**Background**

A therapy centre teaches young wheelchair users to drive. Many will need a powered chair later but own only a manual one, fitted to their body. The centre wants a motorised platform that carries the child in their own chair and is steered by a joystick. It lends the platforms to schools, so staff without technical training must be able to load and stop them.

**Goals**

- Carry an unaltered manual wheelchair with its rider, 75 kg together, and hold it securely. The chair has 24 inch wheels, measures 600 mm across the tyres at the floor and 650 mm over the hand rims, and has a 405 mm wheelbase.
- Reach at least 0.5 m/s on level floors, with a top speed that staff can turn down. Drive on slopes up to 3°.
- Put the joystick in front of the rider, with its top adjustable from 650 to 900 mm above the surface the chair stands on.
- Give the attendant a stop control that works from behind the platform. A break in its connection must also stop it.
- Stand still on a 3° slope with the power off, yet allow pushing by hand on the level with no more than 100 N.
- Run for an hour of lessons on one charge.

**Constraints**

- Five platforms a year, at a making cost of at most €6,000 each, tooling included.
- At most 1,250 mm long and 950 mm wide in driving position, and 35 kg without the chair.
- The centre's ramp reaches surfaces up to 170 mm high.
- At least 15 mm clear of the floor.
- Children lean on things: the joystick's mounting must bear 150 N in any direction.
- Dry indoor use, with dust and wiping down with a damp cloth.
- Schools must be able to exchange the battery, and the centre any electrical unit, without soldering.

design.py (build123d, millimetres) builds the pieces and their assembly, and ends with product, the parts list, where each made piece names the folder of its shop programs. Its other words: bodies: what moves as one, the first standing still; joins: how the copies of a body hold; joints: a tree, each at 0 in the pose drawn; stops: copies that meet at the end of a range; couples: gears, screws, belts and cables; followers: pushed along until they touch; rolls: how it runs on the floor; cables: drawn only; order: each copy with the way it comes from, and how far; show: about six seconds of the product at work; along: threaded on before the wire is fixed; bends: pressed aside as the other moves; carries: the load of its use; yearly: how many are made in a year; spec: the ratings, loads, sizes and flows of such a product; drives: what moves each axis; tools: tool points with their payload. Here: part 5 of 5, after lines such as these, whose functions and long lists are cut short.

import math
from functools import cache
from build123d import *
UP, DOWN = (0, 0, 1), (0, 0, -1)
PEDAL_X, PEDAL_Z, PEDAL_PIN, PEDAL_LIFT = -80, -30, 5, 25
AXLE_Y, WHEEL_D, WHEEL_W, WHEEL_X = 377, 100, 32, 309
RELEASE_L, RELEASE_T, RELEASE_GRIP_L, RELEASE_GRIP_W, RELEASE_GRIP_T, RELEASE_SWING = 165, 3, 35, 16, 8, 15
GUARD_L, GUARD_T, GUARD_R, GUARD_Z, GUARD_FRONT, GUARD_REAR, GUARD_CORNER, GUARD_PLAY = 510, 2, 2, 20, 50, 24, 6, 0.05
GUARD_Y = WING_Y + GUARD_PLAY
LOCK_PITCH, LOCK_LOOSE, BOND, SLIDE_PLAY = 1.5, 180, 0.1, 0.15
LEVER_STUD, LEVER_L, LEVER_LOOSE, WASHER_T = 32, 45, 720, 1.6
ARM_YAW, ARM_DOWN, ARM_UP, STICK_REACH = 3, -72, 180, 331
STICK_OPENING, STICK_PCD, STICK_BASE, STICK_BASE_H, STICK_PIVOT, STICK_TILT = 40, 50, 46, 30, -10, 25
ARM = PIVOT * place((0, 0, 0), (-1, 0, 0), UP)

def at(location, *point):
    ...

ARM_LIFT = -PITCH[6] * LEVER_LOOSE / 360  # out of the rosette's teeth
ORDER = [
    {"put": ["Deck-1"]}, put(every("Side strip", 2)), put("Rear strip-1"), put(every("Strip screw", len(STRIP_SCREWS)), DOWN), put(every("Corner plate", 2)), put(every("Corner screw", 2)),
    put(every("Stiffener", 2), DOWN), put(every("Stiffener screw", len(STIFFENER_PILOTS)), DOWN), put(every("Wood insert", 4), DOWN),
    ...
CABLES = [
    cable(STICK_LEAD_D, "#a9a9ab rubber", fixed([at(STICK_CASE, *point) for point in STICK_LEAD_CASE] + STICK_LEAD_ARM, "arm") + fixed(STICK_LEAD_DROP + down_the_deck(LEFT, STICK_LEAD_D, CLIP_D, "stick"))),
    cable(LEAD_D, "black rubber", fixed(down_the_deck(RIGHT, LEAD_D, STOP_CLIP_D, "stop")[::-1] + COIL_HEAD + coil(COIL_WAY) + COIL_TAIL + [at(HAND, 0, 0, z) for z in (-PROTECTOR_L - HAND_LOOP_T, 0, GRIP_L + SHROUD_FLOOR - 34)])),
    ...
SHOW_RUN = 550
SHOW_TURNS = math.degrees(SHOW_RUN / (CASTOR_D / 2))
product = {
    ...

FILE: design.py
    # Battery rail: the pack's 18 V through a 20 A fuse in the dock, 11 mm behind the terminals, a 6 mm cable of 2 x 1.5 mm2 with a female L-coded end, and an XT60 plug to the control board.
    # Drive rail: 18 V from the battery rail through the 30 A relay, 9 A to each driver board by a red twin lead with XT30 plugs.
    # Switched rail: 18 V, 0.8 A from the battery rail through a 1.1 A resetting fuse and the main switch, by two red 2 mm leads.
    # Run rail: 18 V, 0.7 A from the switched rail through the stop button, to the relay's coil and, by the ten-way links, to both brakes, the motors' relays and the drivers' sensing.
    # Logic rail: 5 V, 0.5 A from the converter on the switched rail, for controller, joystick and encoders, and by thin grey leads for the speed knob (three) and the lamp (two).
    # Each motor: 6.5 A, 9 A at most, from two BTN8982 half bridges on its driver board, by a black 5 mm cable and a T-coded socket. A shunt in its lead reads driving and braking current alike.
    # A 10 A relay in that lead is closed only while the brake is lifted by its coil, so a motor that is pushed by hand feeds nothing, at any speed.
    # The 9 A limit, the speed control and the lamp's blinking at a low charge are work of the controller's program, which is no part of this design
    # Each brake: 0.3 A from the run rail through a switch on the same board, by two cores of a grey 4.5 mm cable; without current its springs hold the motor.
    # Each encoder: 5 V and two channels, by four more cores, and on through the ten-way link to the controller's counter inputs.
    # Each release switch: by the last two cores. While either lever is out, neither motor can drive.
    # Joystick: two opposed tracks for each axis, its button, 5 V and ground, by seven cores of the grey 6 mm cable down the pole. No one broken or shorted core drives with the stick let go:
    # when two tracks disagree, a comparator shuts both bridges off and closes the brakes, without the controller.
    # Stop button: two normally closed contacts on four cores of the coiled lead. Either one drops relays and brakes, so it still stops with two cores shorted; a cut lead stops it too.
    "cables": CABLES,
    "order": ORDER,
    "show": [{"move": {"lower lock": LOCK_LOOSE, "upper lock": LOCK_LOOSE, "lever": LEVER_LOOSE, "arm tilt.slide": ARM_LIFT}, "seconds": 0.4},
             {"move": {"lower slide": 60, "upper slide": -60, "pole swing": 30, "arm tilt.turn": 90, "right brake release": RELEASE_SWING, "left brake release": RELEASE_SWING}, "seconds": 0.7},
             {"move": {"lower slide": 0, "upper slide": 0, "pole swing": 0, "arm tilt.turn": 0, "right brake release": 0, "left brake release": 0}, "seconds": 0.7},
             {"move": {"lower lock": 0, "upper lock": 0, "lever": 0, "arm tilt.slide": 0, "right pedal": PEDAL_LIFT, "left pedal": PEDAL_LIFT}, "seconds": 0.4},
             {"move": {"stick forward": STICK_TILT, "right swivel": -90, "left swivel": -90}, "seconds": 0.5},
             {"move": {"roll": SHOW_RUN, "right castor wheel": SHOW_TURNS, "left castor wheel": SHOW_TURNS}, "seconds": 1.5},
             {"move": {"stick forward": -STICK_TILT, "stick sideways": 10, "right swivel": 90, "left swivel": 90}, "seconds": 0.6},
             {"move": {"roll": 0, "stick sideways": 0, "right castor wheel": 2 * SHOW_TURNS, "left castor wheel": 2 * SHOW_TURNS}, "seconds": 1.5},
             {"move": {"stick forward": 0}, "seconds": 0.3}],
    "spec": {"grams": 28000,
             "volts": 18, "watts": 240,
             "loads": [{"on": "Arm tube-1", "newtons": 150, "way": push, "at": at(ARM, 0, 0, STICK_REACH)} for push in (DOWN, (1, 0, 0), (0, -1, 0))]
             + [{"on": "Motor guard-1", "newtons": newtons, "way": push, "at": [0, AXLE_Y - GUARD_Y, GUARD_Z + GUARD_T]} for newtons, push in ((560, UP), (360, (0, 1, 0)))]},  # axle load and thrust
}
